An association of iron foundries buys fettling equipment for its members by open tender, under a yearly frame contract. Its members' fettlers grind flash and gate stubs from castings by hand, in dust and vibration. They need a floor-standing, six-joint robot arm with a grinding head, for use inside a fenced cell. The plants' own fitters must be able to maintain it. The controller and its cabinet are bought separately. The contract is for 300 robots a year.

The maker is a machine works. Its lathe takes pieces up to 300 mm long, and it cannot grind gear teeth.

| Need | Target or limit |
|---|---|
| Payload at the tool flange, grinding head included | 165 kg, centred up to 300 mm ahead of the flange |
| Reach, base axis to wrist centre | 2,655 mm |
| Turn about the base | ±180° |
| Speed | 100°/s at the three main joints, 130°/s at the wrist |
| Repeatability | ±0.3 mm |
| Grinding | 150 x 50 x 32 mm cup wheel, 20 to 30 m/s at the rim, at least 3 kW at the wheel, pressed with 300 N |
| Mass, with head | at most 1,500 kg, the plants' hoist limit |
| Overrun at full speed, load and reach | main joints caught by mechanical stops |
| Power failure | the arm holds its load; joint positions kept for six months |
| Environment | foundry grit, 5 to 45 °C, IP54 |
| Tool flange | ISO 9409-1-125-6-M10 |
| Floor plate | eight M20 anchors, on rectangles of 530 x 456 and 456 x 530 mm |
| Supply | 400 V three-phase |
| Price without controller | about €60,000 |

# The design

### What 165 kg at full stretch asks

J2 stands 312 mm ahead of J1. The lower arm is 1,075 mm long, and the forearm 1,280 mm with a 225 mm offset. With the lower arm 76° forward, the reach is 312 + 1,075 sin 76° + √(1,280² + 225²) = 2,655 mm. The flange is 215 mm beyond the wrist centre, so the payload may hang 515 mm ahead of J5.

I estimate 140 kg for the lower arm, 145 for the elbow with its motors, 40 for the forearm and 70 for the wrist. At full stretch the payload puts 165 × 9.81 × 2.86 = 4,630 N m on J2, and the arm's own weight about 4,480 more: 9,100 N m in all.

### Weight, wrist motors and wheel drive

| Choice | Option | At the brief's limits |
|---|---|---|
| J2's load | Larger motor and reducer | 9,100 N m all day; too dear |
| | Counterweight 0.6 m behind J2 | (9,100 − 4,900) / (9.81 × 0.6 × sin 76°) = 735 kg; breaks the hoist limit |
| | **Spring balancer** | about 140 kg, gives 5,400 N m at 76° |
| Wrist motors | J5 and J6 motors at the wrist | 24 kg × 9.81 × 1.3 m = 310 N m, all that J3 has to spare, and motors beside the wheel |
| | **All three at the elbow** | needs three concentric shafts |
| Wheel drive | Built-in motor spindle | compact, but several times the price of a standard motor |
| | **4 kW standard motor and flat belt** | more parts, all cheap to replace |

### The balancer and its weak angle

Two nested springs give 55 + 35 = 90 N/mm. They are fitted 200 mm short, so they pull with 18 kN when the arm is upright. At 76° the rod has moved 142 mm: 90 × 342 = 30.8 kN, on a 176 mm lever.

The worst angle for J2 is not full stretch. At 30° the load is still about 6,670 N m, but the balancer gives only 2,000. J2 must hold the remaining 4,700.

### Torque, joint by joint

Every joint ends in a bought cycloidal reducer, whose main bearings also carry the next link. Motor torques are at standstill and before losses.

| Joint | Needs, N m | Motor × ratio, N m | Reducer, N m | Motor at rated joint speed, rpm |
|---|---|---|---|---|
| J1 | about 1,000 in grinding, and acceleration | 30 × 184.5 = 5,535 | 4,000 | 3,380 |
| J2 | 4,700 | 30 × 201 = 6,030 | 4,900 | 3,685 |
| J3 | 4,100 | 30 × 185 = 5,550 | 4,400 | 3,390 |
| J4 | 940 | 10 × 158 = 1,580 | 980 | 3,950 |
| J5 | 940 | 10 × 158 = 1,580 | 1,000 | 3,950 |
| J6 | 330 | 10 × 106 = 1,060 | 600 | 3,890 |

J4 and J5 are worst while grinding: 105 × 9.81 × 0.60 for the head, 8 × 9.81 × 0.72 for its guards, 300 × 0.76 for the wheel, and about 40 for the wrist's own weight. J1's peak of 10,000 N m, on an estimated 2,700 kg m², reaches 110°/s in about half a second.

### Turning right round with cables inside

J1's motor stands beside the axis and drives a 24:123 gear pair of module 3 into a hollow 36:1 reducer. A steel pipe with a liner of 88 mm bore leads two harnesses, 21 and 16 mm thick, up the middle.

A fixed stop would take its own width out of the full circle. Instead, a tooth under the turret throws a lever over, 15° to either side, and the lever then lies on one of two buffers. J2 and J3 meet their buffers 1° past their ranges. All six buffers are hollow steel cups that fold up and are then replaced.

### Three shafts through one forearm

Each wrist motor drives a 32:64 pair of module 2. The shafts are 62, 42 and 22 mm thick, one inside the other. The outer shaft drives J4's reducer and the middle one turns J5 through a mitre pair. The inner one reaches J6 through mitres, two side gears and an idler in a flat case. The yoke is held on both sides, by J5's reducer and by a 6910 bearing. Turning J4 also rolls the gears of J5 and J6, and J5 those of J6, which the controller must make up for.

### Grinding head

Equal pulleys keep the motor's 2,900 rpm: π × 0.15 × 2,900 / 60 = 22.8 m/s at the rim. The spindle runs in two pairs of 7009 bearings. The nose pair is clamped and the rear pair floats. The motor's foot slides in slots to tighten the belt. Housing and main plates are aluminium, because the head counts within the payload.

A fence can let the pieces of a burst wheel through, so the wheel runs in a steel hood with a 3.9 mm wall, and only 5.5 mm of its rim stands out. The whole wheel carries less than 0.75 × 22.8² / 2 = 195 J, far too little to pierce that wall. The hood slides on the nose cap, where four screws in slots hold it. It can follow the rim back by 12 mm, which is all that the rim may wear: 1.5 mm more, and the wheel's screw would touch the casting. Two folded steel covers close the belt in, and the one at the motor slides with it. Hood and covers add 8 kg to the head.

### Pieces for 300 robots a year

Three hundred a year pays for patterns and core boxes, but not for dies. Iron is the cheap way to stiffness, so the links near the floor and the slim wrist get it. Elbow housing and forearm are aluminium, because J2 and J3 lift them.

| Pieces | Material | Process and what it asks |
|---|---|---|
| Base, turret, left cheek, lower arm, balancer shell and front plate, wrist body, yoke | ductile iron | sand cast, milled; draft and cored rooms |
| Elbow housing, forearm | A356, T6 | sand cast, milled |
| Spindle housing | A356 | sand cast round one core, milled |
| Centre gear, pinions, shaft wheels | 42CrMo4, bought hardened and tempered | hobbed last, as teeth can't be ground |
| Side gears, idler | 16MnCr5 | hobbed, case-hardened, bores ground |
| Drive shafts, balancer rod, spindle shaft | 42CrMo4 | sawn and ground; too long for the lathe |
| Pins, cross shafts, tool flange | 42CrMo4 | turned |
| Cable pipe, bearing cartridge, rod bush | C45 | turned |
| Buffers, wheel hood | S355 | turned |
| Springs | 51CrV4 | coiled, shot-peened, preset |
| Flat covers, belt covers, brackets, tie bridges, tension plate | S235 | laser-cut, bent where needed |
| Adapter, other head plates, caps, pulleys | 6061-T6 | turned or milled |

The left cheek is a casting of its own, so that a three-axis machine can reach the J2 seat in the turret.

### Bought parts and cables

Servos, reducers, mitre gears, bearings, seals, connectors, spindle motor and belt are bought. Every servo has a brake and an absolute encoder. Four D cells keep the counts. Loose fine-stranded wires bear J1's twist. The spindle's cable has a coupling on the forearm and an 1,800 mm loop over the wrist, so it can be replaced alone.

### Assembly and service

1. Base, J1 reducer and centre gear, then the turret.
2. Lower arm with J2's reducer, then the balancer, closed in a press.
3. Left cheek, centred by the support bearing, screwed tight and dowelled.
4. Elbow, then forearm and wrist, built together on a bench.
5. Yoke, J6 reducer and head; harnesses and covers last.

New grease goes in on each reducer's input side and drives the old grease out through its carrier.

### Check against the brief

| Target | Verdict |
|---|---|
| Payload | Torques not shown yet: J2's 4,700 of 4,900 N m and J3's 4,100 of 4,400 rest on estimated masses. The links must be weighed before release, and larger reducers fitted if they are too heavy; the reducers' main bearings to be tested under the tilting load |
| Reach | Met, 2,655 mm |
| Base turn | Met, ±180° |
| Speed | To be tested: geared for 110°/s and at least 150°/s, but J2's worst load at 110°/s takes 4,700 × 1.92 = 9 kW and J3's 7.9 kW, each from a 5.5 kW motor, so they can only be lifted that fast in short moves. Even 100°/s takes 8.2 and 7.2 kW: torque at speed and heating must be worked out for the grinding cycle, and larger motors fitted if these fall short |
| Repeatability | To be tested |
| Grinding | Speed and power met: 22.8 m/s, about 3.8 kW after the belt. Whether the wrist bears 300 N is open: J4 comes to 940 of 980 N m by estimate, so the head is still to be weighed with its hood and belt covers, and lightened if J4 would be overloaded |
| Mass | Met, 1,170 + 113 = 1,283 of 1,500 kg, the head's 113 being an estimate |
| Overrun | Missed by the buffers alone. At J1 the arm brings about 5 kJ at full reach, and the buffer takes 4. At J2 (3.9 of 4 kJ) and J3 (1.3 of 1.5) the moving links are within it, but their weight and the motors' rotors come on top. All three joints need their brakes as well; to be tested. Before release, buffer cups with thicker walls must take the whole overrun without the brakes, weight and rotors counted in, and all that they press on must bear the higher force. Still to be worked out are the wall, by crushing trial cups, and the strength of lever, tooth, horns, lugs and reducer bearings under that force. The model still has the thinner cups. Longer cups would not help J1, whose tooth would ride over the lever before they had folded up |
| Power failure | Holding met: J2's brake gives 70 × 201 = 14,070 N m, more than the load's 9,100 without the balancer, and J4's and J5's give 12 × 158 = 1,896 against 940. Counts met: about 15 Ah / 1.2 mA = 12,500 h, where six months are 4,380 |
| Grit, temperature, IP54 | To be tested |
| Flange, anchors, supply | Met: six M10 on 125 mm, eight 24 mm holes for M20 on the two rectangles, 400 V motors |
| Price | Not costed; castings and bought parts must be priced against €60,000 before the tender. Iron links, the balancer and the belt-driven standard motor serve it |
| Upkeep by the plants' fitters | Not shown. The wheel and most grease ports are reached from outside, but J3's and J5's grease outlets lie under screwed covers, and J6's behind the head, which must come off for it. The balancer's springs hold 18 kN even with the arm upright. A spacer for its rod, a press and instructions must be provided, and fitters must try them |

One more fault stays open. The spindle cable bends too tightly when J6 is near a full turn while J4 or J5 is at its end, so programs must keep out of those corners for now. Before release the cable's loop must be rerouted, or the buyer asked whether the joints may be limited there.

design.py (build123d, millimetres) builds the pieces and their assembly, and ends with product, the parts list, where each made piece names the folder of its shop programs. Its other words: bodies: what moves as one, the first standing still; joins: how the copies of a body hold; joints: a tree, each at 0 in the pose drawn; stops: copies that meet at the end of a range; loops: pins that close a linkage; couples: gears, screws, belts and cables; followers: pushed along until they touch; springs: their two ends; order: each copy with the way it comes from, and how far; show: about six seconds of the product at work; stands: false if it is held, hung or bolted down; mounted: what a wall, door or bench holds; pushed: stays until it is moved on; yearly: how many are made in a year; spec: the ratings, loads, sizes and flows of such a product; drives: what moves each axis; tools: tool points with their payload; harnesses: wires and cables with their ends, holds and runs, cut to length; tolerances: datums, sizes and fits that matter, by piece. Part 1 of 5:

FILE: design.py
"""Six-axis robot for 165 kg and 2655 mm of reach, with a belt-driven grinding head.

It stands on its base with J1 along z, reaches toward -y, and has its left side toward +x.
It is anchored to the floor of a fenced cell; belt and wheel have guards of their own as well.
"""
from collections import namedtuple
from functools import cache
from math import acos, asin, atan2, cos, degrees, pi, radians, sin, sqrt, tan

from build123d import *


# ---------------------------------------------------------------- Axes
J2_FORWARD, J2_HEIGHT = 312, 670
LOWER_ARM, ELBOW_OFFSET, FOREARM, WRIST = 1075, 225, 1280, 215
J2 = Vector(0, -J2_FORWARD, J2_HEIGHT)
J3 = J2 + (0, 0, LOWER_ARM)
J5 = J3 + (0, -FOREARM, ELBOW_OFFSET)
J6 = J5 + (0, -WRIST, 0)
J2_RANGE, J3_RANGE = (-60, 76), (-76, 150)
OVERTRAVEL = 1  # degrees from the end of a range to its buffer

LEFT, RIGHT, BACK, AHEAD, UP, DOWN = (1, 0, 0), (-1, 0, 0), (0, 1, 0), (0, -1, 0), (0, 0, 1), (0, 0, -1)
PLAN, SIDE, FRONT = Plane.XY, Plane.YZ, Plane.XZ  # levels run up, to the left and ahead

# ---------------------------------------------------------------- Standards
PITCH = {3: 0.5, 4: 0.7, 5: 0.8, 6: 1, 8: 1.25, 10: 1.5, 12: 1.75, 16: 2, 20: 2.5}
TAP_DRILL = {3: 2.5, 4: 3.3, 5: 4.2, 6: 5, 8: 6.8, 10: 8.5, 12: 10.2, 16: 14, 20: 17.5}
CLEAR = {3: 3.4, 4: 4.5, 5: 5.5, 6: 6.6, 8: 9, 10: 11, 12: 13.5, 16: 17.5, 20: 22}  # ISO 273
HEAD = {3: (5.5, 2.5), 4: (7, 3), 5: (8.5, 4), 6: (10, 5), 8: (13, 6), 10: (16, 8), 12: (18, 10), 16: (24, 14)}  # ISO 4762
# DIN 6885: width, height, depth in the hub; the hollow shafts take the low 12 x 6 key
KEYS = {17: (5, 5, 2.3), 24: (8, 7, 3.3), 28: (8, 7, 3.3), 35: (10, 8, 3.3), 40: (12, 6, 2.2), 45: (14, 6, 2.5), 60: (12, 6, 2.2)}
SLIP, TIGHT, SHRUNK, LEAD_IN, DRAFT = 0.04, 0.04, 0.05, 0.5, 1.2
SEAT_OVER = 0.012  # journals are k6: bearings and gears are pressed on
O_RING_CORD, O_RING_GROOVE = 2.5, (3.4, 2)  # squeezed by a fifth
DRILL_POINT = 0.3  # of the diameter, at 118 degrees

# Holes enter a face at `level` of a plane; out is +1 where that face looks along the plane's normal.
# kind: drill and tap go through; blind, blind tap and ream end in the drill's point. sink: (diameter, depth).
Holes = namedtuple("Holes", "plane level out points d depth kind sink", defaults=("drill", None))


def polar(radius, angles, centre=(0, 0)):
    return [(centre[0] + radius * cos(radians(a)), centre[1] + radius * sin(radians(a))) for a in angles]


def ring(diameter, count, start=0, centre=(0, 0)):
    return polar(diameter / 2, [start + 360 * k / count for k in range(count)], centre)


def grid(du, dv, centre=(0, 0)):
    return [(centre[0] + a * du / 2, centre[1] + b * dv / 2) for a, b in ((-1, -1), (1, -1), (1, 1), (-1, 1))]


def shifted(points, centre):
    return [(u + centre[0], v + centre[1], *rest) for u, v, *rest in points]


def oblong(u0, u1, v0, v1, radius=0):
    return [(u0, v0, radius), (u1, v0, radius), (u1, v1, radius), (u0, v1, radius)]


def both_sides(half):
    return [*half, *[(-c[0], *c[1:]) for c in reversed(half)]]


def swung(corners, angle):
    c, s = cos(radians(angle)), sin(radians(angle))
    return [(u * c - v * s, u * s + v * c, *rest) for u, v, *rest in corners]


def clear(plane, level, out, points, size, depth, sunk=0):
    return Holes(plane, level, out, points, CLEAR[size], depth, "drill", (HEAD[size][0] + 2, sunk) if sunk else None)


def tapped(plane, level, out, points, size, depth):
    return Holes(plane, level, out, points, size, depth, "blind tap")


# ---------------------------------------------------------------- Servos and reducers
Servo = namedtuple("Servo", "flange thick across length cap pilot circle screw shaft reach end_screw socket_heights power_at encoder_at")
LARGE = Servo(174, 18, 164, 330, 45, 114.3, 200, 12, 35, 79, 12, (45, 45), 262, 308)
SMALL = Servo(130, 12, 122, 300, 62, 110, 145, 8, 24, 50, 8, (34, 56), 222, 278)
SERVOS = {1: LARGE, 2: LARGE, 3: LARGE._replace(socket_heights=(95, 80)), 4: SMALL, 5: SMALL, 6: SMALL}
SERVO_PILOT, SERVO_SHOULDER = 5, 8
POWER_SIDE, ENCODER_SIDE, POWER_SOCKET, ENCODER_SOCKET = -11, 15, 28, 18


def servo_points(servo, centre=(0, 0)):
    return ring(servo.circle, 4, 45, centre)


# Along a reducer's axis 0 is its input face and `height` its output face; its flange lies from seat to top.
Reducer = namedtuple("Reducer", "height rear spigot flange seat top nose carrier waist pilot sleeve ratio")
REDUCERS = {
    1: Reducer(130, 420, 420, 480, 5, 40, 420, 350, 320, 170, 170, 36),
    2: Reducer(130, 330, 330, 416, 5, 45, 392, 310, 290, 170, 60, 201),
    3: Reducer(110, 290, 300, 364, 60, 82, 300, 270, 240, 130, 60, 185),
    4: Reducer(84, 176, 186, 226, 30, 52, 192, 170, 150, 84, 76, 79),
    5: Reducer(67, 174, 184, 222, 27, 42, 186, 164, 140, 70, 44, 79),
    6: Reducer(57, 122, 154, 190, 20, 38, 158, 136, 94, 50, 28, 53),
}
CARRIER_PILOT, SPIGOT_LENGTH = 6, 12
IN_THREES = [group + step for group in (60, 180, 300) for step in (-22.5, -7.5, 7.5, 22.5)]
J1_CASE_ANGLES = [a for a in range(0, 360, 15) if a not in (105, 120, 180, 195, 210, 225, 240, 255)]
CASE_BOLTS = {1: (polar(225, J1_CASE_ANGLES), 12), 2: (ring(372, 20, 9), 12), 3: (ring(334, 16, 11.25), 12),
              4: (ring(208, 16, 11.25), 8), 5: (ring(204, 12, 15), 8), 6: (ring(174, 12, 15), 8)}
OUTPUT_BOLTS = {1: (polar(135, IN_THREES), 16), 2: (polar(120, IN_THREES), 16), 3: (ring(200, 12, 15), 16),
                4: (ring(124, 12, 15), 10), 5: (ring(120, 8, 22.5), 10), 6: (ring(100, 12, 15), 8)}
GREASE_WAYS = {1: polar(150, [120]), 2: polar(120, [240]), 3: [(0, 0)], 4: polar(62, [270]), 5: [(0, 0)], 6: [(0, 0)]}  # through the carriers
GREASE_WAY_D = 6

# ---------------------------------------------------------------- End stops
# A buffer is a steel cup that folds up in an overrun, and is then replaced: the long one takes 4 kJ at 90 kN, the short one 1.5 kJ at 65 kN.
Buffer = namedtuple("Buffer", "d length screw")
LONG_BUFFER, SHORT_BUFFER, BUFFER_BORE, BUFFER_HEAD, BUFFER_THREAD = Buffer(40, 75, 80), Buffer(39, 45, 50), 34, 12, 14
# Two buffers stand on a cast horn, on tangents of a radius; their feet lie `foot` past the tangent points, and the front one is turned ahead by `lean`.
Stop = namedtuple("Stop", "x radius foot lean buffer")
J2_STOP, J3_STOP, HORN_WIDTH = Stop(88, 232, -75, 45, LONG_BUFFER), Stop(173, 220, 21, 0, SHORT_BUFFER), 42
J2_LUG, J3_LUG, J3_LUG_WIDTH = (56, 110), (42, 130), 38  # thickness at the tip and at the axis
# J1 turns through a whole circle: a tooth under the turret throws a lever over, which then lies on one of two buffers.
LEVER_Y, LEVER_Z, LEVER_THICK, LEVER_PLAY, LEVER_SWING = 297, 70, 25, 0.5, 15
LEVER_HUB, LEVER_BELLY, LEVER_TIP = (0, 60), (142, 64), (192, 30)  # height over the pivot, diameter
LEVER_PIVOT_D, LEVER_PIVOT_FLANGE, LEVER_BOSS = 36, (50, 6), 46
J1_BUFFER_X = LEVER_BELLY[0] * sin(radians(LEVER_SWING)) + LEVER_BELLY[1] / 2 + LONG_BUFFER.length
J1_BUFFER_AT, J1_HORN_Z = (-314, 205), (165, 227)
J1_HORN = [(J1_BUFFER_X, -270), (J1_BUFFER_X, -336), (176, -336, 10), (194, -285, 20), (194, -270)]
J1_HORN_PAD, J1_HORN_RELIEF = (20, 188), (10, 26)  # the buffer's thread is tapped and gauged from the horn's back: diameter and x, diameter and depth
J1_TOOTH, J1_TOOTH_SIDE = both_sides([(10, 232, 4), (66, 312)]), [(276, 232), (335, 232), (335, 267), (309, 267), (309, 296), (276, 308)]

# ---------------------------------------------------------------- Base
FOOT_X, FOOT_Y, FOOT_THICK, BASE_TOP, BASE_WALL = 295, 330, 35, 200, 14
BODY_X, BODY_Y, WING_Y, BOX_X, PANEL_Y = 202, 295, 190, 247, 420
NECK_D, NECK_BORE, NECK_TOP = 546, 500, 272
PARTITION = (260, 270)  # shuts the connector box off from the vault, which is open to the cable pipe and drains to the floor
ENTRY_AT, ENTRY, ENTRY_WINDOW = (40, 97), (170, 62, 17), (136, 36)
ENTRY_POINTS, GROMMETS = grid(154, 46, ENTRY_AT), {"arm": (60, 22), "turret": (-10, 16.5), "battery": (98, 3)}  # x, bore
J1_SEAT, BASE_CEILING = 150, 124
J1_TOP = J1_SEAT + REDUCERS[1].height
BASE_PLAN = both_sides([(BODY_X, -BODY_Y, 16), (BODY_X, -WING_Y, 10), (FOOT_X - 2, -WING_Y, 10), (FOOT_X - 2, WING_Y, 10), (BODY_X, WING_Y, 10),
                        (BODY_X, BODY_Y, 8), (BOX_X, BODY_Y, 10), (BOX_X, PANEL_Y + 6)])
BASE_ROOM = both_sides([(BODY_X - BASE_WALL, BASE_WALL - BODY_Y, 12), (BODY_X - BASE_WALL, BASE_WALL - WING_Y, 8), (FOOT_X - 16, BASE_WALL - WING_Y, 12),
                        (FOOT_X - 16, WING_Y - BASE_WALL, 12), (BODY_X - BASE_WALL, WING_Y - BASE_WALL, 8), (BODY_X - BASE_WALL, PARTITION[0], 12)])
BOX_ROOM, BOX_THROAT = oblong(-224, 224, 22, 180, 16), oblong(-184, 184, 22, 180, 16)
ANCHORS = Holes(PLAN, FOOT_THICK, 1, grid(530, 456) + grid(456, 530), 24, FOOT_THICK)
JACK_HOLES = Holes(PLAN, FOOT_THICK, 1, grid(546, 546), 12, FOOT_THICK, "tap")
BASE_PIN_HOLES = Holes(PLAN, FOOT_THICK, 1, grid(546, 614), 8, FOOT_THICK)
BASE_BOLTS = tapped(PLAN, J1_SEAT, 1, *OUTPUT_BOLTS[1], J1_SEAT - BASE_CEILING)._replace(kind="tap")
SHEET, BEND = 3, 3
PANEL = oblong(-242, 242, 6, 198, 6)
PANEL_POINTS = [*grid(466, 150, (0, 101)), *grid(240, 177, (0, 101.5))]
DUCT_X, DUCT_TOP, DUCT_SIDE, DUCT_LIP, DUCT_CUT_D = 138, 274, 45, 136, 632
BOX_STRIP, BOX_STRIP_TOP = oblong(226, 242, 340, 416, 4), BASE_TOP + 4
BOX_STRIP_POINTS, BOX_TOP_POINTS = both_sides([(234, y) for y in (351, 378, 405)]), both_sides([(155, y) for y in (373, 405)])  # tapped for dress packs
HATCHES = {"side": (FOOT_X + 2, oblong(58, 178, 22, 188, 6), grid(100, 146, (118, 105))),
           "box": (BOX_X + 2, oblong(335, 395, 45, 170, 6), [(365, 57), (365, 158)])}
PLATE_PAD = oblong(-160, -112, 35, 160, 4)
CONNECTOR_AT, CONNECTOR_HOOD = (-122, 117), [(-86, -43, 4), (86, -43, 4), (86, 42, 4), (36, 42, 4), (-34, 65, 4), (-86, 65, 4)]
SIGNAL_AT, SIGNAL_HOOD, HOOD_HEIGHT, INSERT_DEPTH = (128, 107), oblong(-29, 29, -55, 55, 4), 95, 8
CONNECTOR_SCREWS, CONNECTOR_WINDOW, SIGNAL_SCREWS, SIGNAL_WINDOW = (148, 70), (124, 72), (44, 94), (40, 80)
MODULE, CONTACT_PITCH, SIGNAL_PITCH = (30, 35), 10, 7
BATTERY_AT, BATTERY_BOX, BATTERY_FLANGE = (118, 80), (76, 76, 85), 2  # the side hatch is its lid
BOARD, BOARD_AT, BOARD_STAND = (110, 76, 1.6), (20, 100), 10
BOARD_HOLES = grid(100, 66)
EARTH_AT, TERMINAL, LOCK_WASHER = (-190, 385), 0.8, (6.4, 11, 0.7)
PIPE_D, PIPE_BORE, PIPE_FLANGE, PIPE_POINTS = 110, 98, (156, 8), ring(136, 4, 45)
PIPE_COLLAR, LINER_BORE, LINER_FLANGE = (134, 8), 88, (106, 5)
DRAIN_FROM, DRAIN_Z = (GREASE_WAYS[1][0][0], -GREASE_WAYS[1][0][1]), 130

# ---------------------------------------------------------------- Turret
TURRET_SEAT, GEAR_ROOM_TOP, DECK, J1_PAD = J1_TOP - REDUCERS[1].seat, 318, 342, 383
TABLE = [(0, TURRET_SEAT), (244, TURRET_SEAT), (246, 281), (250, 320, 6), (284, 300, 4), (288, 281), (309, 281), (315, 287), (315, 300), (306, 306), (294, 306), (290, 314), (240, DECK), (0, DECK)]
GEAR_ROOM_D = 390
RIGHT_CHEEK, LEFT_CHEEK = (-115, -55), (341, 395)
DECK_Y = (-197, 212)
J1_GEARS = (3, 24, 123)  # module, pinion, centre gear
J1_MOTOR_ANGLE = 202
J1_MOTOR_AT = polar(J1_GEARS[0] * (J1_GEARS[1] + J1_GEARS[2]) / 2, [J1_MOTOR_ANGLE])[0]
CENTRE_GEAR_Z, CENTRE_GEAR_PLATE, CENTRE_GEAR_WIDTH, CENTRE_GEAR_BORE, CENTRE_GEAR_POINTS = J1_TOP + 6, 25, 24, 126, ring(148, 8, 22.5)
J1_PINION_LENGTH, PINION_POCKET, J1_PAD_RELIEF = 90, 88, 7
J2_RING, J2_MOTOR_X = 430, -95
SUPPORT_POINTS, SUPPORT_PIN = ring(118, 8, 22.5), (150, 15, 80)
SUPPORT_COLLAR, SUPPORT_LIP = 74, 110  # the shoulders of a 6213 bearing on the pin and in the arm
PIN_WINDOW = ((-176, 655), 116)
BALANCER_X, TRUNNION_Y, BALANCER_Z, CRANK = 130, 325, 650, 175
TRUNNION = (TRUNNION_Y, BALANCER_Z)
TRUNNION_FACES, TRUNNION_WALL, TRUNNION_BORE, TRUNNION_CIRCLE = (-100, 360), 45, 55, 78
TRUNNION_RECESS = [(450, 520), (330, 520), (168, 650, 108), (330, 790), (450, 790)]
LEFT_CHEEK_OUTLINE = [(DECK_Y[1], DECK), (DECK_Y[0], DECK), (DECK_Y[0], 450, 60), (-292, 586), (-392, 600, 70), (-392, 722, 50), (-292, 780, 30),
                      (270, 780, 60), (405, 715, 60), (405, 590, 60), (305, 572, 40), (DECK_Y[1], 500, 40)]
LEFT_CHEEK_POCKET = [(180, 455, 25), (-165, 455, 25), (-165, 550, 25), (-85, 590, 25), (-85, 748, 25), (180, 748, 25)]
RIGHT_CHEEK_OUTLINE = [(240, 322), (-245, 322), (-280, 300), (-440, 520), (-312, 750), (150, 750, 200), (380, 700, 50), (380, 595, 50), (240, 490, 60)]
RIGHT_CHEEK_POCKET = [(208, 350, 25), (-255, 350, 25), (-255, 440, 25), (-130, 505, 60), (-75, 620, 60), (-75, 720, 25), (130, 720, 100), (208, 704, 25)]
CHEEK_WINDOW = oblong(-236, -140, 354, 430, 20)
NOSE = [(-270, 316), (-302, 300), (-384, 404), (-346, 408)]
HORN_FOOT, HORN_RIB, HORN_RIB_X = [(-436, 328, 40), (-302, 300), (-270, 316), (-270, 394), (-300, 408)], [(-272, 318), (-272, 394), (-160, DECK), (-160, 330)], (72, 100)
J1_DOGS = {137: 360, 33: 380}  # angle: reach; they trip the cell's zone switches

# ---------------------------------------------------------------- Lower arm, about J2
ARM_SIDE, ARM_HUB, ROOT_R = 330, 70, 160
EYE_AT = (CRANK, BALANCER_Z - J2_HEIGHT)
EYE_SLOT, CABLE_SLOT = (104, 156), (190, 304)
ARM_OUTLINE = [(-ROOT_R, -ROOT_R, ROOT_R - 10), (95, -ROOT_R, 120), (236, -52, 50), (222, 28, 60), (160, 118, 200), (76, 204, 90), (62, 300), (31, 675), (44, 850, 300),
               (150, 990, 40), (165, LOWER_ARM), (-165, LOWER_ARM), (-204, 972, 12), (-202, 680), (-186, 130, 300), (-ROOT_R, 10, 100)]
ARM_ROOM = [(-260, -220), (300, -220), (300, 10), (190, 40), (146, 110, 150), (52, 204, 150), (18, 690, 600), (28, 845, 200), (72, 912, 12), (-40, 908, 100), (-130, 958, 20), (-187, 958, 20), (-186, 680),
            (-172, 140), (-260, 110)]
ARM_INNER_FACE = [(EYE_SLOT[1], -200), (EYE_SLOT[1], 255), (134, 268), (134, 340, 200), (190, 680, 400), (216, 860), (247, 890), (247, 1300)]  # x, z
ARM_ROOM_FLOOR = [(CABLE_SLOT[0], -240), (CABLE_SLOT[0], 260), (152, 290), (152, 340), (205, 680), (230, 850), (261, 882), (261, 970)]
ARM_ROOM_ROOF = [(ARM_SIDE - 14, 970), (ARM_SIDE - 14, 130), (CABLE_SLOT[1], 90), (CABLE_SLOT[1], -240)]
ARM_WINDOWS = [oblong(-140, -24, 244, 400, 45), oblong(-150, -4, 540, 735, 36)]
ELBOW_HUB, ELBOW_HUB_D, ELBOW_DISC = (245, 272, 284), 344, 280
ELBOW_RIM_CUT = [(-215, LOWER_ARM - 95), (-125, LOWER_ARM - 55), (0, LOWER_ARM), (200, LOWER_ARM + 95), (200, 1300), (-215, 1300)]
DISC_POINTS = ring(256, 3, 90)
COVER_OUTLINE = [(46, 390, 8), (-68, 138, 8), (-182, 138, 8), (-196, 692, 8), (26, 692, 8)]
COVER_PANEL = [(4, 322, 14), (-38, 228, 14), (-154, 228, 14), (-154, 720), (0, 720)]
COVER_NOTCH = oblong(-122, -42, 590, 740, 12)
COVER_SHEET, COVER_RISE = 2, 8
COVER_POINTS = [(22, 392), (-164, 172), (-172, 392), (14, 676), (-174, 676)]
ARM_LUGS = [(36, 872), (-178, 890), (66, 196)]  # tapped for dress packs
ARM_CLAMP_AT, CONDUIT_D = (-82, 790), 38
CLAMP, CLAMP_PITCH = (76, 30, 28), 58
J3_HORN = [(J3_STOP.x - HORN_WIDTH / 2, -J3_STOP.foot), (197, -J3_STOP.foot, 4), (214, -70), (226, -70), (226, 36), (212, 36), (197, J3_STOP.foot, 4),
           (J3_STOP.x - HORN_WIDTH / 2, J3_STOP.foot)]  # x, y
ARM_EARTH = Vector(214, -112, 320)
PIVOT_BEARING, PIVOT_INNER = (40, 62, 22), 28  # GE 40, ISO 12240-1: its inner ring is the wider one
PIVOT_OVERHANG = (PIVOT_INNER - PIVOT_BEARING[2]) / 2
KEEPER_CIRCLE = 52
KEEPER_POINTS = ring(KEEPER_CIRCLE, 2, 90, EYE_AT)

# ---------------------------------------------------------------- Balancer, along its axis from the trunnions ahead
SHELL_D, SHELL_BORE, SHELL_REAR, SHELL_FRONT, SHELL_END_WALL = 312, 290, -112, 340, 16
SHELL_BOSS, SHELL_BAND, SHELL_BAND_D, SHELL_PAD, PLATE_THICK = 178, (-6, 60), 350, 180, 36
SHELL_FLANGE = both_sides([(108, -158, 8), (158, -108, 8), (158, 108, 8), (108, 158, 8)])
SHELL_POINTS, BUSH_POINTS, REAR_COVER_POINTS = ring(336, 4, 45), ring(88, 4, 0), ring(116, 8, 22.5)
ROD_D, BUSH_D, BUSH_FLANGE, BUSH_LENGTH = 50, 66, (106, 10), 130
ROD_LINER, ROD_WIPER = (ROD_D, 55, 30), (ROD_D, 60, 7)  # ISO 3547 bush
EYE_LEVEL, EYE_SHANK, EYE_R, EYE_WIDTH = TRUNNION_Y + J2_FORWARD - CRANK, 70, 46, 44
SPRING_SEAT, SPRING_LENGTH, SPRING_PRELOAD = SHELL_FRONT + 12, 380, 200  # 90 N/mm together: 18 kN upright, 31 kN at full stroke
SPRINGS = {"outer": (26, 272, 5.5), "inner": (20, 202, 7.5)}  # wire, outside, active coils
SPRING_GRADE = "51CrV4 chrome-vanadium, hardened and tempered, 1500 MPa"  # EN 10089; shot-peened and preset
DISC_LEVEL, DISC_D, DISC_THICK = SPRING_SEAT - SPRING_LENGTH, 274, 22

# ---------------------------------------------------------------- Elbow housing, about J3; levels run ahead
J3_MOTOR_X, J3_SEAT, ELBOW_RING = 110, 195, 380
MOTOR_FACE, MOTOR_PLATE, WEB_FRONT, FOREARM_SEAT = 148, 20, 240, 308
ELBOW_WEB = [(-70, 125), (0, 30, 30), (110, -14, 20), (184, -14), (184, 160, 30), (153, 221, 10), (118, 221), (100, 245)]  # x, z
ELBOW_WEB_PLAN = [(-80, -140), (190, -140), (190, -190), (140, -WEB_FRONT), (-80, -WEB_FRONT)]
ELBOW_WEB_SIDE = [(-140, -20), (-186, -20), (-WEB_FRONT, 70, 60), (-WEB_FRONT, 260), (-140, 260)]
WEB_ROOM = [(-12, 100, 20), (14, 52, 20), (110, 18, 20), (146, 18, 16), (146, 160, 20), (100, 208, 12), (62, 152, 40), (12, 132, 20)]  # x, z
WEB_ROOM_SIDE = [(-170, 10), (-182, 10), (-216, 72, 40), (-216, 220), (-170, 220)]
ELBOW_GUSSET = [(-40, 166), (-150, 197, 34), (-150, 228), (-168, 228), (-168, 0), (-40, 0)]  # y, z
ELBOW_GUSSET_PLAN = [(112, -40), (112, -100, 60), (96, -152, 40), (62, -152), (62, -168), (153, -168), (153, -40)]
NOSE_BLEND = [(100, 236), (134, 236), (134, WEB_FRONT), (111, WEB_FRONT, 20), (111, 264), (100, 264)]
WRIST_GEARS = (2, 32, 64)  # module, pinion, wheel
MOTOR_ANGLES = {4: 225, 5: 135, 6: 45}
MOTOR_AT = {axis: polar(WRIST_GEARS[0] * (WRIST_GEARS[1] + WRIST_GEARS[2]) / 2, [a], (0, ELBOW_OFFSET))[0] for axis, a in MOTOR_ANGLES.items()}
WHEEL_LEVEL, WHEEL_WIDTH = {6: 181, 5: 205, 4: 229}, 18
SHAFT_D = {4: 60, 5: 40, 6: 17}  # journals
SHAFT_STOCK = {4: (62, 46), 5: (42, 26), 6: (22, 0)}
GEAR_CASE, GEAR_CASE_FRONT, WHEEL_ROOM, WRIST_POCKET = 114, 254, 150, 76
GEAR_CASE_NOSE = [(0, 240), (112, 240), (112, 272, 3), (106, 274), (106, 282), (112, 284, 3), (112, 300, 3), (102, 300), (102, FOREARM_SEAT), (0, FOREARM_SEAT)]
CABLE_OPENING = ((32, 87), 44)
BRACKET_PAD, BRACKET_AT = 118, (-258, 258)
BRACKET_POINTS = grid(30, 44, BRACKET_AT)
ELBOW_CLAMP_AT = Vector(215, -283, 190)

# ---------------------------------------------------------------- Forearm, from its seat ahead
FOREARM_LENGTH, FOREARM_SPIGOT, FOREARM_FLANGE = 648, 30, 26
FOREARM_OUTSIDE = [(100, 0), (100, FOREARM_FLANGE), (74, FOREARM_FLANGE, 4), (68, 60, 40), (68, 528), (76, 536), (76, 574, 12), (92, 586), (92, 590), (99, 592), (106, 608),
                   (106, 614), (114, 616), (114, FOREARM_LENGTH)]
BULKHEAD, J4_SEAL, J4_PORT = 584, (62, 80, 10), (610, 115)
FOREARM_INSIDE = [(90, 614), (62, BULKHEAD), (36, BULKHEAD), (36, BULKHEAD - 18), (55, BULKHEAD - 28, 10), (55, 20, 10), (42, 0)]
FOREARM_POINTS = ring(176, 12, 15)
FOREARM_BOSSES, FOREARM_BOSS_TOP = (108, 281, 454), 80
J4_SEAT = FOREARM_SEAT + FOREARM_LENGTH

# ---------------------------------------------------------------- Wrist, about J5
WRIST_FACE = FOREARM - J4_SEAT - (REDUCERS[4].height - REDUCERS[4].seat)
NECK, NECK_ROOM, TONGUE_D, TONGUE_ROOM, TONGUE_SIDE, TONGUE_FLOOR = (76, 104), 62, 140, 120, -52, -46
NECK_CORE = [(*p, 14) for p in grid(NECK_ROOM, 80)]  # it follows the outside, so that the corners freeze with the walls
NECK_BOSS = (-NECK[0] / 2 - 3, 135, 0)
WRIST_CAP, WRIST_CAP_LEVEL, PRESS_HOLE = (52, 7), 57, 49  # the mitres are pressed on through this hole
J5_SEAT, J5_RING, WRIST_FLANGE_R = 85, 226, 95
J5_FACE = J5_SEAT + REDUCERS[5].height - REDUCERS[5].seat
Mitre = namedtuple("Mitre", "module teeth face back hub bore")
LARGE_MITRE, SMALL_MITRE = Mitre(2.5, 32, 14, 55, 50, 35), Mitre(2, 22, 9, 33, 28, 17)
LONG_MITRE = LARGE_MITRE._replace(back=73, hub=56, bore=SHAFT_D[5])  # its key lies behind the bearing in the shaft's end
MITRE_RIM = 1.8  # modules from the pitch cone down to a mitre's flat faces
SHIM = 1
CARTRIDGE, CARTRIDGE_SEAT, CARTRIDGE_FLANGE = (LONG_MITRE.back + SHIM, WRIST_FACE - 7), (60, 18), 9
CARTRIDGE_POINTS = ring(70, 6)
SIDE_GEARS, SIDE_GEAR_X = (2, 26, 27), (-86, -72)  # module, gear, idler
CROSS_LEVEL = SIDE_GEARS[0] * (SIDE_GEARS[1] + SIDE_GEARS[2])
CROSS_WALL, CROSS_BEARINGS, CLIP_X, CASE_FLOOR, CASE_X = -32, (-34, -54), -64, -68, (-91, -54)
IDLER_SEAT, YOKE_PORT = (18, 11), 37
YOKE_SEAL, YOKE_SEAL_GAP, YOKE_COLLAR = (50, 58, 4), 0.5, 82
J6_SEAT = 160
CASE_OUTLINE = [(72, -72, 71), (72, 72, 71), (-J6_SEAT + 2, 72, 10), (-J6_SEAT + 2, -72, 10)]
CASE_POCKET = [(56, -56, 55), (56, 56, 55), (-138, 56, 30), (-138, -56, 30)]
CASE_POINTS = [*polar(64, (-75, -25, 25, 75)), *[(y, side * z) for y, z in ((-50, 64), (-115, 64), (-148, 34)) for side in (1, -1)]]
PLATE_TOP, PLATE_OUTLINE = 144, [(86, -86, 85), (86, 86, 85), (-J6_SEAT, 86, 6), (-J6_SEAT, -86, 6)]
PAD_POINTS, PAD_PINS = [(-140, z) for z in (-54, -12, 12, 54)], [(-140, -33), (-140, 33)]
PLATE_COVER_POINTS = [(70, 0), (-100, -60), (-100, 60)]
FLANGE_D, FLANGE_THICK, FLANGE_RECESS = 160, 18, (80, 8)  # ISO 9409-1-125-6-M10
FLANGE_POINTS, FLANGE_PIN = ring(125, 6, 0), polar(62.5, [90])
BEARINGS = {"6902": (15, 28, 7), "6003": (17, 35, 10), "6808": (40, 52, 7), "6910": (50, 72, 12), "6012": (60, 95, 18), "6213": (65, 120, 23), "7009": (45, 75, 16),
            "GE40": PIVOT_BEARING}
PRESS_SEAT = {name: outside - (0.012 if outside < 50 else 0.02) for name, (_, outside, _) in BEARINGS.items()}  # N7
YOKE_SHOULDER = CASE_X[1] - YOKE_SEAL[2] - YOKE_SEAL_GAP
YOKE_BEARING_X = YOKE_SHOULDER - BEARINGS["6910"][2]  # the bearing carries the yoke's right side, in a collar on the gear case's floor
SHAFT_BEARING_LEVEL = FOREARM_SEAT - FOREARM_SPIGOT
SHAFT_FLOAT = 1.5  # the wrist locates the steel shafts; their rear bearing slides in the aluminium forearm as that warms
SHAFT_ENDS = {4: (WHEEL_LEVEL[4] + 16, J4_SEAT + 8), 5: (WHEEL_LEVEL[5], FOREARM - SMALL_MITRE.back - SHIM), 6: (WHEEL_LEVEL[6], FOREARM - 13)}
SHAFT_SHOULDERS = {4: (SHAFT_BEARING_LEVEL + BEARINGS["6012"][2], J4_SEAT - 32), 5: (SHAFT_ENDS[4][0] + BEARINGS["6808"][2], FOREARM - CARTRIDGE[1]),
                   6: (SHAFT_ENDS[5][0] + BEARINGS["6003"][2], SHAFT_ENDS[5][1] - BEARINGS["6003"][2])}
SHAFT_KEY, KEY_INSET = {4: 22, 5: 25, 6: 18}, {4: 9.5, 5: 12.5, 6: 1.5}  # no key seat lies over a bearing seat

# ---------------------------------------------------------------- Grinding head, about the tool flange; levels run ahead
ADAPTER_D, ADAPTER_WAIST, ADAPTER_LENGTH, ADAPTER_FLANGE, ADAPTER_BORE = 200, 104, 203, 30, 60
ADAPTER_POINTS = ring(160, 6, 30)
ADAPTER_SPIGOT = FLANGE_RECESS[0] - 2 * SLIP  # its play lets it enter together with the dowel
BLOCK, BASE_PLATE_THICK = (220, 380, 55), 30
BLOCK_POINTS = grid(184, 120) + ring(184, 2)
SADDLE_LEVEL, SADDLE_PITCH = ADAPTER_LENGTH + BLOCK[2] + BASE_PLATE_THICK, 324
SADDLE_POINTS = grid(170, SADDLE_PITCH)
SPINDLE_LEVEL = 408
SPINDLE = J6 + (0, -SPINDLE_LEVEL, 0)  # the following sizes are about the spindle's axis
HOUSING_ENDS, SPINDLE_SHOULDERS, SPINDLE_ENDS, SPINDLE_D = (-195, 230), (-158, 188), (-385, 378), 45
HOUSING_POINTS, CAP_POINTS = ring(178, 12, 15), ring(116, 6, 0)
REAR_CAP_POINTS = ring(136, 6, 0)
HEAD_PLATE, BELT_CENTRES, SPINDLE_MOTOR_Z = 15, 234, 430
CARRIER_OUTLINE, FOOT_OUTLINE, MOTOR_PLATE_OUTLINE = oblong(-365, 120, -110, 110), oblong(-355, -135, -40, 110), oblong(-348, -120, -110, 110, 4)
WEB_X, WEB_Y = (-345, -120), (90, 110)
WEB_POINTS = [(-240 + dx, sum(WEB_Y) / 2) for dx in (-93, -31, 31, 93)]
SLOT_POINTS, SLOT_TRAVEL = grid(160, 80, (-245, 25)), 10
TENSION_PLATE, TENSION_THICK = oblong(-30, 80, 0, 2 * HEAD_PLATE, 3), 5
TENSION_POINTS, DRAW_POINTS = [(y, HEAD_PLATE / 2) for y in (-18, 68)], [(y, HEAD_PLATE / 2) for y in (0, 50)]
SPINDLE_MOTOR_POINTS, MOTOR_SHAFT = ring(130, 4, 45), 28  # IEC 112 B14
PULLEY_D, PULLEY_Z, BELT = 100, (305, 380), (68, 3)
WHEEL_Z, WHEEL = -393, (150, 90, 50, 32, 12)  # rim, back, height, bore, back's thickness
WHEEL_GRIP, WHEEL_RELIEF, BLOTTER = (22, 32), 1.5, (WHEEL[3], 68, 0.5)  # hub and flange press on equal rings, through paper
# The wheel's hood slides on the nose cap, and follows the rim as that wears; its levels are about the housing's nose
HOOD_GUIDE, HOOD_D, HOOD_FLAT, HOOD_LEVELS, HOOD_SCREW_Z, HOOD_TRAVEL = 172, 180, 89.4, (-243, -10), -20, 12
HOOD_WAYS = (LEFT, RIGHT, BACK, AHEAD)

# ---------------------------------------------------------------- Tie bridges: body, foot, normal, run
BRIDGE, BRIDGE_PITCH = (76, 14, 36, 14, 2), 60  # length, width, top, height, sheet
BRIDGES = {
    "base arm": ("base", (GROMMETS["arm"][0], 192, BASE_CEILING), DOWN, BACK),
    "base turret": ("base", (GROMMETS["turret"][0], 192, BASE_CEILING), DOWN, BACK),
    "deck": ("turret", (135, -55, DECK), UP, (0.8, -0.6, 0)),
    "inside": ("turret", (0, -125, DECK), UP, (-0.28, -0.96, 0)),
    "outside": ("turret", (-160, -208, DECK), UP, RIGHT),
    "arm": ("lower arm", J2 + (214, -70, 320), LEFT, UP),
    "elbow": ("upper arm", J3 + (-40, -282, ELBOW_OFFSET - GEAR_CASE - 3), DOWN, RIGHT),
    "head": ("head", J6 + (-BLOCK[0] / 2, -ADAPTER_LENGTH - BLOCK[2] / 2, 110), RIGHT, UP),
    "carrier": ("head", SPINDLE + (-290, -85, HOUSING_ENDS[1]), DOWN, RIGHT),
}

# ---------------------------------------------------------------- Grease ports, M10: casting, mouth, normal, wall
# Grease goes in on a reducer's input side and drives the old grease out through its carrier. Ahead of the elbow the gun's nipple takes a plug's place.
J2_OUTLET, J2_OUTLET_X, J3_INLET, J4_OUTLET_Y = Vector(0, *GREASE_WAYS[2][0]).normalized(), 130, Vector(96, 140, 24), WRIST_FACE - 15
NIPPLES = [
    ("Turret", (60, 150, DECK), UP, DECK - GEAR_ROOM_TOP),
    ("Turret", J2 + (J2_MOTOR_X, 0, 120), RIGHT, 34),
    ("Elbow housing", J3 + J3_INLET, RIGHT, 37),
    ("Elbow housing", J3 + (0, -230, ELBOW_OFFSET + GEAR_CASE + 3), UP, 48),
]
PLUGS = [
    ("Turret", (100, -140, DECK), UP, DECK - GEAR_ROOM_TOP),
    ("Turret", J2 + (J2_MOTOR_X, -112, 0), RIGHT, 34),
    ("Lower arm", J2 + (J2_OUTLET_X, 0, 0) + J2_OUTLET * (REDUCERS[2].carrier / 2), tuple(J2_OUTLET), 36),
    ("Lower arm", J3 + (ELBOW_HUB[2], 0, 0), LEFT, 32),
    ("Elbow housing", J3 + (J3_MOTOR_X, 0, 108), RIGHT, 23),
    ("Elbow housing", J3 + (-GEAR_CASE, -230, ELBOW_OFFSET), RIGHT, 44),
    *[("Forearm", J3 + (0, -FOREARM_SEAT - J4_PORT[0], ELBOW_OFFSET) + Vector(way) * J4_PORT[1], way, 32) for way in (RIGHT, DOWN)],
    ("Wrist body", J5 + (0, J4_OUTLET_Y, -WRIST_FLANGE_R), DOWN, 34),
    ("Wrist body", J5 + (-NECK[0] / 2 - 3, 135, 0), RIGHT, 11),
    ("Wrist yoke", J5 + (0, -CROSS_LEVEL, -YOKE_PORT), DOWN, 13),
    *[("Wrist yoke", J5 + (sum(SIDE_GEAR_X) / 2, y, CASE_OUTLINE[0][1]), DOWN, 16) for y in (-10, -100)],
    ("Yoke plate", J5 + (PLATE_TOP, 0, 0), LEFT, 12),
    ("J6 reducer carrier", J6 + (0, FLANGE_THICK - CARRIER_PILOT, 0), AHEAD, 12),
]

# ---------------------------------------------------------------- Zero holes, 6 H7: piece, mouth, normal, depth
# Each axis has one on either side of its joint. A pinned gauge enters both only at zero, where the encoder's count is set.
ZERO_HOLES = [
    ("Base", (3.5 - NECK_D / 2, 0, 250), RIGHT, 10), ("Turret", (-315, 0, 293.5), RIGHT, 10),
    ("Turret", J2 + (-80, -J2_RING / 2, 0), AHEAD, 10), ("Lower arm", J2 + (J2_OUTLET_X, -REDUCERS[2].carrier / 2, 0), AHEAD, 10),
    ("Lower arm", J3 + (165, 0, -J3_STOP.radius - HORN_WIDTH / 2), DOWN, HORN_WIDTH + 1), ("Elbow housing", J3 + (165, 0, -ELBOW_RING / 2), DOWN, 10),
    ("Forearm", J3 + (-114, 12 - J4_SEAT, ELBOW_OFFSET), RIGHT, 10), ("Wrist body", J5 + (-WRIST_FLANGE_R, J4_OUTLET_Y, 0), RIGHT, 10),
    ("Wrist body", J5 + (68, 0, -J5_RING / 2), DOWN, 10), ("Yoke plate", J5 + ((J5_FACE + PLATE_TOP) / 2, 0, PLATE_OUTLINE[0][1]), DOWN, 10),
    ("Wrist yoke", J5 + (0, 12 - J6_SEAT, -WRIST_FLANGE_R), DOWN, 10), ("Tool flange", J6 + (0, FLANGE_THICK / 2, -FLANGE_D / 2), DOWN, 10),
]


# ================================================================ Features
CUT = Mode.SUBTRACT


def frame(origin, z_dir=UP, x_dir=None):
    return Plane(origin, x_dir or (BACK if abs(z_dir[0]) == 1 else LEFT), z_dir)


def at(origin, z_dir=UP, x_dir=None, turn=0):
    return Location(frame(origin, z_dir, x_dir)) * Rot(0, 0, turn)


def outline(corners, plane=PLAN):
    """A polygon; a third number rounds that corner."""
    corners = [c for k, c in enumerate(corners) if c[:2] != corners[k - 1][:2]]
    if sum(corners[k - 1][0] * c[1] - corners[k - 1][1] * c[0] for k, c in enumerate(corners)) < 0:
        corners.reverse()
    with BuildSketch(plane, mode=Mode.PRIVATE) as sketch:
        Polygon(*[c[:2] for c in corners], align=None)
        for u, v, *radius in corners:
            if radius and radius[0]:
                fillet(sketch.vertices().sort_by_distance((u, v, 0))[0], radius[0])
    return sketch.sketch


def slab(corners, plane, start, end, mode=Mode.ADD, draft=0):
    """An outline extruded between two levels; with draft it narrows toward the end."""
    face = outline(corners, plane.offset(start)).face()
    way = plane.z_dir * (1 if end > start else -1)
    extrude(face if face.normal_at().dot(way) > 0 else -face, abs(end - start), taper=draft, mode=mode)


def turned(profile, plane=PLAN, centre=(0, 0), mode=Mode.ADD):
    """A profile of (radius, level) revolved about the plane's normal."""
    origin = plane.from_local_coords(centre)
    revolve(outline(profile, Plane(origin, plane.x_dir, -plane.y_dir)), Axis(origin, plane.z_dir), mode=mode)


def tube(bore, d, start, end):
    return [(bore / 2, start), (d / 2, start), (d / 2, end), (bore / 2, end)]


def boss(d, plane, start, end, centre=(0, 0), mode=Mode.ADD):
    turned(tube(0, d, start, end), plane, centre, mode)


Seat = namedtuple("Seat", "d plane mouth floor centre", defaults=((0, 0),))


def bore(*seats):
    """Machined seats, each with a lead-in at its mouth."""
    for d, plane, mouth, floor, centre in seats:
        inward = LEAD_IN if floor > mouth else -LEAD_IN
        turned([(0, mouth), (d / 2 + LEAD_IN, mouth), (d / 2, mouth + inward), (d / 2, floor), (0, floor)], plane, centre, CUT)


def drilled_depth(holes):
    """How deep the drill's full diameter goes."""
    return holes.depth + {"blind tap": 2.5 * PITCH.get(holes.d, 0), "ream": 1}.get(holes.kind, 0)


def mouths(holes, below=0):
    return [holes.plane.location * Pos(u, v, holes.level - holes.out * below) * Rot(0 if holes.out > 0 else 180, 0, 0) for u, v in holes.points]


def heads(holes):
    """Where the heads of the screws in these holes bear."""
    return mouths(holes, holes.sink[1] if holes.sink else 0)


def drill(*patterns):
    for holes in patterns:
        r, deep = holes.d / 2, drilled_depth(holes)
        core = TAP_DRILL[holes.d] / 2 if holes.kind == "blind tap" else r - 0.1 if holes.kind == "ream" else r
        profile = [(0, 0), (holes.sink[0] / 2, 0), (holes.sink[0] / 2, -holes.sink[1]), (r, -holes.sink[1])] if holes.sink else [(0, 0), (r, 0)]
        profile += [(r, -holes.depth), (core, -holes.depth), (core, -deep), (0, -deep - (0 if holes.kind in ("drill", "tap") else 2 * core * DRILL_POINT))]
        tool = revolve(outline(profile, Plane.XZ), Axis.Z, mode=Mode.PRIVATE)
        with Locations(*mouths(holes)):
            add(tool, mode=CUT)


def hub_keyway(d, start, end):
    width, _, depth = KEYS[d]
    slab(oblong(0, d / 2 + depth, -width / 2, width / 2), PLAN, start, end, CUT)


def key_floor(d):
    _, height, depth = KEYS[d]
    return d / 2 + depth - 0.3 - height


def key_shape(d, middle, length, mode):
    """A parallel key on the +x side of a shaft, or its seat."""
    with BuildSketch(SIDE.offset(key_floor(d)), mode=Mode.PRIVATE) as sketch:
        with Locations((0, middle)):
            SlotOverall(length, KEYS[d][0], rotation=90)
    extrude(sketch.sketch, KEYS[d][1], dir=LEFT, mode=mode)


def bent(line, thick, radius):
    """The section of a strip bent along a line, its thickness to the left of the line."""
    ways = [atan2(b[1] - a[1], b[0] - a[0]) for a, b in zip(line, line[1:])]
    near, far = [], []
    for (u, v), before, after in zip(line, [ways[0], *ways], [*ways, ways[-1]]):
        turn = (after - before + pi) % (2 * pi) - pi
        reach, way = thick / cos(turn / 2), before + turn / 2 + pi / 2
        near.append((u, v, turn and radius + thick * (turn > 0)))
        far.append((u + reach * cos(way), v + reach * sin(way), turn and radius + thick * (turn < 0)))
    return near + far[::-1]


BACKLASH = 0.08


def half_tooth(module, teeth, radius):
    """Half the angle that a 20 degree involute tooth takes up at a radius."""
    base = module * teeth / 2 * cos(radians(20))
    pressure = acos(min(1, base / radius))
    return degrees((pi / 2 - BACKLASH / module) / teeth + tan(radians(20)) - radians(20) - tan(pressure) + pressure)


def tip_d(module, teeth):
    return module * (teeth + 2)


def spur_teeth(module, teeth, start, end):
    """Cuts the gaps of a spur gear that has a tooth on +x."""
    pitch = module * teeth / 2
    root, tip = pitch - 1.25 * module, pitch + 1.05 * module
    foot = max(root, pitch * cos(radians(20)))
    with BuildSketch(PLAN.offset(start), mode=Mode.PRIVATE) as gap:
        with BuildLine():
            flanks = [[polar(r, [180 / teeth + side * (180 / teeth - half_tooth(module, teeth, r))])[0] for r in (root, foot, (foot + tip) / 2, tip)] for side in (-1, 1)]
            for flank in flanks:
                ThreePointArc(*flank[1:])
                if foot > root:
                    Line(*flank[:2])
            Line(flanks[0][0], flanks[1][0])
            Polyline(flanks[0][3], polar(tip + module, [180 / teeth])[0], flanks[1][3])
        make_face()
    tool = extrude(gap.sketch, end - start, dir=UP, mode=Mode.PRIVATE)
    with PolarLocations(0, teeth):
        add(tool, mode=CUT)


def bridge_holes(body, *place):
    return [tapped(Plane(at(*place).inverse() * at(foot, normal, run)), 0, 1, ring(BRIDGE_PITCH, 2), 6, 11) for on, foot, normal, run in BRIDGES.values() if on == body]


def zero_holes(piece, *place):
    return [Holes(Plane(at(*place).inverse() * at(mouth, normal)), 0, 1, [(0, 0)], 6, depth, "ream") for on, mouth, normal, depth in ZERO_HOLES if on == piece]


def port_holes(casting, *place):
    """The threads of a casting's grease ports, and the passages behind them."""
    ports = [(Plane(at(*place).inverse() * at(mouth, normal)), wall) for on, mouth, normal, wall in NIPPLES + PLUGS if on == casting]
    return [holes for plane, wall in ports for holes in ([tapped(plane, 0, 1, [(0, 0)], 10, 11), Holes(plane, 0, 1, [(0, 0)], 5, wall)] if wall > 20 else
                                                         [Holes(plane, 0, 1, [(0, 0)], 10, wall, "tap")])]


def on_tangent(stop, side, corners):
    """Corners given along a buffer from its foot, and outward from its axis; side is 1 for the rear buffer and -1 for the front one."""
    return swung([(side * (stop.foot + u), -stop.radius - v, *rest) for u, v, *rest in corners], -stop.lean * (side < 0))


def buffer_feet(stop):
    ends = [on_tangent(stop, side, [(0, 0), (1, 0)]) for side in (1, -1)]
    return [at((stop.x, *foot), (0, head[0] - foot[0], head[1] - foot[1])) for foot, head in ends]


def buffer_threads(feet):
    return [tapped(Plane(foot), 0, 1, [(0, 0)], 6, BUFFER_THREAD) for foot in feet]


def stop_lug(stop, side, angle, tip, root):
    """A lug whose face lies on its buffer once the link has turned by the angle."""
    face = stop.buffer.length
    return swung(on_tangent(stop, side, [(face, -stop.radius), (face, 14, 3), (face + tip, 4, 20), (face + root, -stop.radius)]), -angle)


# ================================================================ Base
BASE_SEATS = [Seat(REDUCERS[1].pilot, PLAN, J1_SEAT, BASE_CEILING)]
J1_BUFFER_FEET = [at((side * J1_BUFFER_X, *J1_BUFFER_AT), (-side, 0, 0)) for side in (1, -1)]
J1_HORN_BACKS = [frame((side * J1_HORN_PAD[1], *J1_BUFFER_AT), (side, 0, 0)) for side in (1, -1)]
J1_HORN_HOLES = [*[Holes(back, 0, 1, [(0, 0)], *J1_HORN_RELIEF, "blind") for back in J1_HORN_BACKS],
                 *[Holes(back, -J1_HORN_RELIEF[1], 1, [(0, 0)], 6, J1_HORN_PAD[1] - J1_HORN_RELIEF[1] - J1_BUFFER_X, "tap") for back in J1_HORN_BACKS]]
BOX_TOP_HOLES = [tapped(PLAN, BOX_STRIP_TOP, 1, BOX_STRIP_POINTS, 6, 12), tapped(PLAN, BASE_TOP, 1, BOX_TOP_POINTS, 6, 12)]
DRAIN = tapped(FRONT, LEVER_Y, 1, [(DRAIN_FROM[0], DRAIN_Z)], 16, 20)
DRAIN_HOLES = [DRAIN._replace(d=TAP_DRILL[16], depth=165, kind="blind"), DRAIN, Holes(PLAN, J1_SEAT, 1, [DRAIN_FROM], 10, J1_SEAT - DRAIN_Z, "blind")]
BASE_HOLES = [ANCHORS, JACK_HOLES, BASE_BOLTS, tapped(FRONT, -PANEL_Y, -1, PANEL_POINTS, 6, 11), *bridge_holes("base", (0, 0, 0)),
              tapped(PLAN, BOX_ROOM[0][1], 1, [EARTH_AT], 6, BOX_ROOM[0][1])._replace(level=0, out=-1, kind="tap"),
              *[tapped(SIDE, x, 1, points, 6, 11) for x, _, points in HATCHES.values()], tapped(FRONT, -PARTITION[1], -1, ENTRY_POINTS, 5, 14)._replace(kind="tap"),
              tapped(FRONT, LEVER_Y, 1, [(0, LEVER_Z)], 16, 32), *J1_HORN_HOLES, *BOX_TOP_HOLES, *DRAIN_HOLES, *zero_holes("Base", (0, 0, 0))]

@cache
def base_vault():
    with BuildPart() as vault:
        slab(BASE_ROOM, PLAN, 0, BASE_TOP - BASE_WALL, draft=DRAFT)
        turned([(0, BASE_CEILING), (NECK_BORE / 2 + 12, BASE_CEILING, 26), (NECK_BORE / 2 + 14, BASE_TOP), (0, BASE_TOP)], mode=CUT)
        turned([(0, LEVER_Y), (48, LEVER_Y), (20, LEVER_Y - LEVER_BOSS, 8), (0, LEVER_Y - LEVER_BOSS)], FRONT, (0, LEVER_Z), CUT)
        turned([(0, LEVER_Y), (16, LEVER_Y), (16, 116, 12), (0, 116)], FRONT, DRAIN.points[0], CUT)
    return vault.part


@cache
def base_body():
    with BuildPart() as base:
        slab(oblong(-FOOT_X, FOOT_X, -FOOT_Y, FOOT_Y, 22), PLAN, 0, FOOT_THICK, draft=DRAFT)
        slab(BASE_PLAN, PLAN, 0, BASE_TOP, draft=DRAFT)
        slab(oblong(-FOOT_X, FOOT_X, PANEL_Y, PANEL_Y + 20), PLAN, 0, BASE_TOP, CUT)
        turned([(0, BASE_TOP - 10), (NECK_D / 2 - 2, BASE_TOP - 10), (NECK_D / 2 - 5, NECK_TOP, 4), (0, NECK_TOP)])
        for x, corners, _ in HATCHES.values():
            slab(corners, SIDE, x - 12, x)
        slab(PLATE_PAD, SIDE, FOOT_X - 10, FOOT_X + 2)
        for side in (1, -1):
            slab([(side * x, *rest) for x, *rest in J1_HORN], PLAN, *J1_HORN_Z)
            boss(J1_HORN_PAD[0], SIDE, side * J1_BUFFER_X, side * J1_HORN_PAD[1], J1_BUFFER_AT)
            slab([(side * x, *rest) for x, *rest in BOX_STRIP], PLAN, BASE_TOP, BOX_STRIP_TOP)
        boss(LEVER_HUB[1], FRONT, BODY_Y - 10, LEVER_Y, (0, LEVER_Z))
        boss(32, FRONT, BODY_Y - 10, LEVER_Y, DRAIN.points[0])
        add(base_vault(), mode=CUT)
        land = REDUCERS[1].carrier / 2
        turned([(0, J1_SEAT), (land, J1_SEAT), (land + 4, J1_SEAT - 4), (NECK_BORE / 2, J1_SEAT - 4, 8), (NECK_BORE / 2 + 3, NECK_TOP), (0, NECK_TOP)], mode=CUT)
        slab(BOX_ROOM, FRONT, -PANEL_Y, -BODY_Y - BASE_WALL, CUT)
        slab(BOX_THROAT, FRONT, -PANEL_Y, -PARTITION[1], CUT)
        slab([(*p, 10) for p in grid(*ENTRY_WINDOW, ENTRY_AT)], FRONT, -PARTITION[1], 4 - PARTITION[0], CUT)
        slab([(*p, 12) for p in grid(BATTERY_BOX[0] + 6, BATTERY_BOX[1] + 6, BATTERY_AT)], SIDE, FOOT_X - 30, FOOT_X + 2, CUT)
        slab(oblong(347, 383, 72, 143, 12), SIDE, BOX_X - 30, BOX_X + 2, CUT)
        bore(*BASE_SEATS)
    return base.part


def make_base():
    with BuildPart() as base:
        add(base_body())
        drill(BASE_PIN_HOLES, *BASE_HOLES)
    return base.part


PANEL_HOLES = [clear(FRONT, -PANEL_Y - SHEET, -1, PANEL_POINTS, 6, SHEET), clear(FRONT, -PANEL_Y, 1, grid(*CONNECTOR_SCREWS, CONNECTOR_AT) + grid(*SIGNAL_SCREWS, SIGNAL_AT), 4, SHEET),
               Holes(FRONT, -PANEL_Y, 1, shifted(BOARD_HOLES, BOARD_AT), 3, SHEET, "tap")]
DUCT_FLAT, DUCT_SIDE_Z = DUCT_X - SHEET - BEND, (BASE_TOP + 4, DUCT_TOP - SHEET - BEND - 4)
CONNECTOR_CUTOUTS = [[(*p, 3) for p in grid(*window, centre)] for window, centre in ((CONNECTOR_WINDOW, CONNECTOR_AT), (SIGNAL_WINDOW, SIGNAL_AT))]


def make_connector_panel():
    """The base's rear panel; its top folds into a guard under the turret's rim."""
    outer = PANEL_Y + SHEET
    with BuildPart() as panel:
        slab(PANEL, FRONT, -PANEL_Y, -outer)
        slab(bent([(outer, PANEL[2][1] - 10), (outer, DUCT_TOP), (outer - DUCT_LIP, DUCT_TOP)], SHEET, BEND), SIDE, -DUCT_FLAT, DUCT_FLAT)
        wing = bent([(DUCT_X, outer - DUCT_SIDE), (DUCT_X, outer), (-DUCT_X, outer), (-DUCT_X, outer - DUCT_SIDE)], SHEET, BEND)
        slab(wing, PLAN, *DUCT_SIDE_Z)
        boss(DUCT_CUT_D, PLAN, DUCT_TOP - SHEET, DUCT_TOP, mode=CUT)
        for cutout in CONNECTOR_CUTOUTS:
            slab(cutout, FRONT, -PANEL_Y, -outer, CUT)
        drill(*PANEL_HOLES)
    return panel.part


def flat_cover(corners, points, size):
    with BuildPart() as cover:
        slab(corners, PLAN, 0, SHEET)
        drill(clear(PLAN, SHEET, 1, points, size, SHEET))
    return cover.part


def make_side_hatch():
    return flat_cover(*HATCHES["side"][1:], 6)


def make_box_hatch():
    return flat_cover(*HATCHES["box"][1:], 6)


PIPE_Z = J1_SEAT - CARRIER_PILOT - PIPE_FLANGE[1]
PIPE_LENGTH = DECK + PIPE_COLLAR[1] - PIPE_Z
PIPE_PROFILE = [(PIPE_BORE / 2 + 3, 0), (PIPE_FLANGE[0] / 2, 0), (PIPE_FLANGE[0] / 2, PIPE_FLANGE[1]), (PIPE_D / 2, PIPE_FLANGE[1]), (PIPE_D / 2, PIPE_LENGTH - 2),
                (PIPE_D / 2 - 1, PIPE_LENGTH), (PIPE_BORE / 2 + 3, PIPE_LENGTH), (PIPE_BORE / 2, PIPE_LENGTH - 4), (PIPE_BORE / 2, 4)]
PIPE_HOLES = clear(PLAN, 0, -1, PIPE_POINTS, 6, PIPE_FLANGE[1])


def lathe_piece(profile, *holes):
    with BuildPart() as piece:
        turned(profile)
        drill(*holes)
    return piece.part


def make_cable_pipe():
    return lathe_piece(PIPE_PROFILE, PIPE_HOLES)


def liner_profile():
    r, outside, top = LINER_BORE / 2, PIPE_BORE / 2 + TIGHT, PIPE_LENGTH + LINER_FLANGE[1]
    return [(r, -2), (r + 1, -6), (r + 3, -8), (outside - 1, -8), (outside, -4), (outside, PIPE_LENGTH), (LINER_FLANGE[0] / 2, PIPE_LENGTH), (LINER_FLANGE[0] / 2, top - 2),
            (LINER_FLANGE[0] / 2 - 2, top), (r + 5, top), (r + 1.5, top - 2), (r, top - 7)]


def make_pipe_liner():
    """Keeps the harnesses off the steel"""
    return lathe_piece(liner_profile())


def make_stop_lever():
    rounds, flank = (LEVER_HUB, LEVER_BELLY, LEVER_TIP), []
    for low, high in zip(rounds, rounds[1:]):
        slope = degrees(asin((low[1] - high[1]) / 2 / (high[0] - low[0])))
        flank += [polar(d / 2, [slope], (0, height))[0] for height, d in (low, high)]
    with BuildPart() as lever:
        slab(both_sides(flank), PLAN, 0, LEVER_THICK)
        for height, d in rounds:
            boss(d, PLAN, 0, LEVER_THICK, (0, height))
        boss(LEVER_PIVOT_D + 0.4, PLAN, 0, LEVER_THICK, mode=CUT)
    return lever.part


LEVER_PIVOT_NECK = LEVER_THICK + 2 * LEVER_PLAY
LEVER_PIVOT_LENGTH = LEVER_PIVOT_NECK + LEVER_PIVOT_FLANGE[1]
LEVER_PIVOT_PROFILE = [(8.5, 0), (LEVER_PIVOT_D / 2 - LEAD_IN, 0), (LEVER_PIVOT_D / 2, LEAD_IN), (LEVER_PIVOT_D / 2, LEVER_PIVOT_NECK), (LEVER_PIVOT_FLANGE[0] / 2, LEVER_PIVOT_NECK),
                       (LEVER_PIVOT_FLANGE[0] / 2, LEVER_PIVOT_LENGTH), (8.5, LEVER_PIVOT_LENGTH)]


def make_lever_pivot():
    return lathe_piece(LEVER_PIVOT_PROFILE)


def buffer_hole(buffer):
    return clear(PLAN, buffer.length, 1, [(0, 0)], 6, BUFFER_HEAD, 7)


def buffer_profile(buffer):
    return [(0, 0), (buffer.d / 2, 0), (buffer.d / 2, buffer.length - 3), (buffer.d / 2 - 3, buffer.length), (0, buffer.length)]


@cache
def buffer_cup(buffer):
    with BuildPart() as cup:
        turned(buffer_profile(buffer))
        boss(BUFFER_BORE, PLAN, 0, buffer.length - BUFFER_HEAD, mode=CUT)
        drill(buffer_hole(buffer))
    return cup.part


def make_buffer():
    return buffer_cup(LONG_BUFFER)


def make_short_buffer():
    return buffer_cup(SHORT_BUFFER)


def make_backup_board():
    with BuildPart() as board:
        slab([(*p, 2) for p in grid(*BOARD[:2])], PLAN, 0, BOARD[2])
        drill(Holes(PLAN, BOARD[2], 1, BOARD_HOLES, 3.2, BOARD[2]))
    return board.part
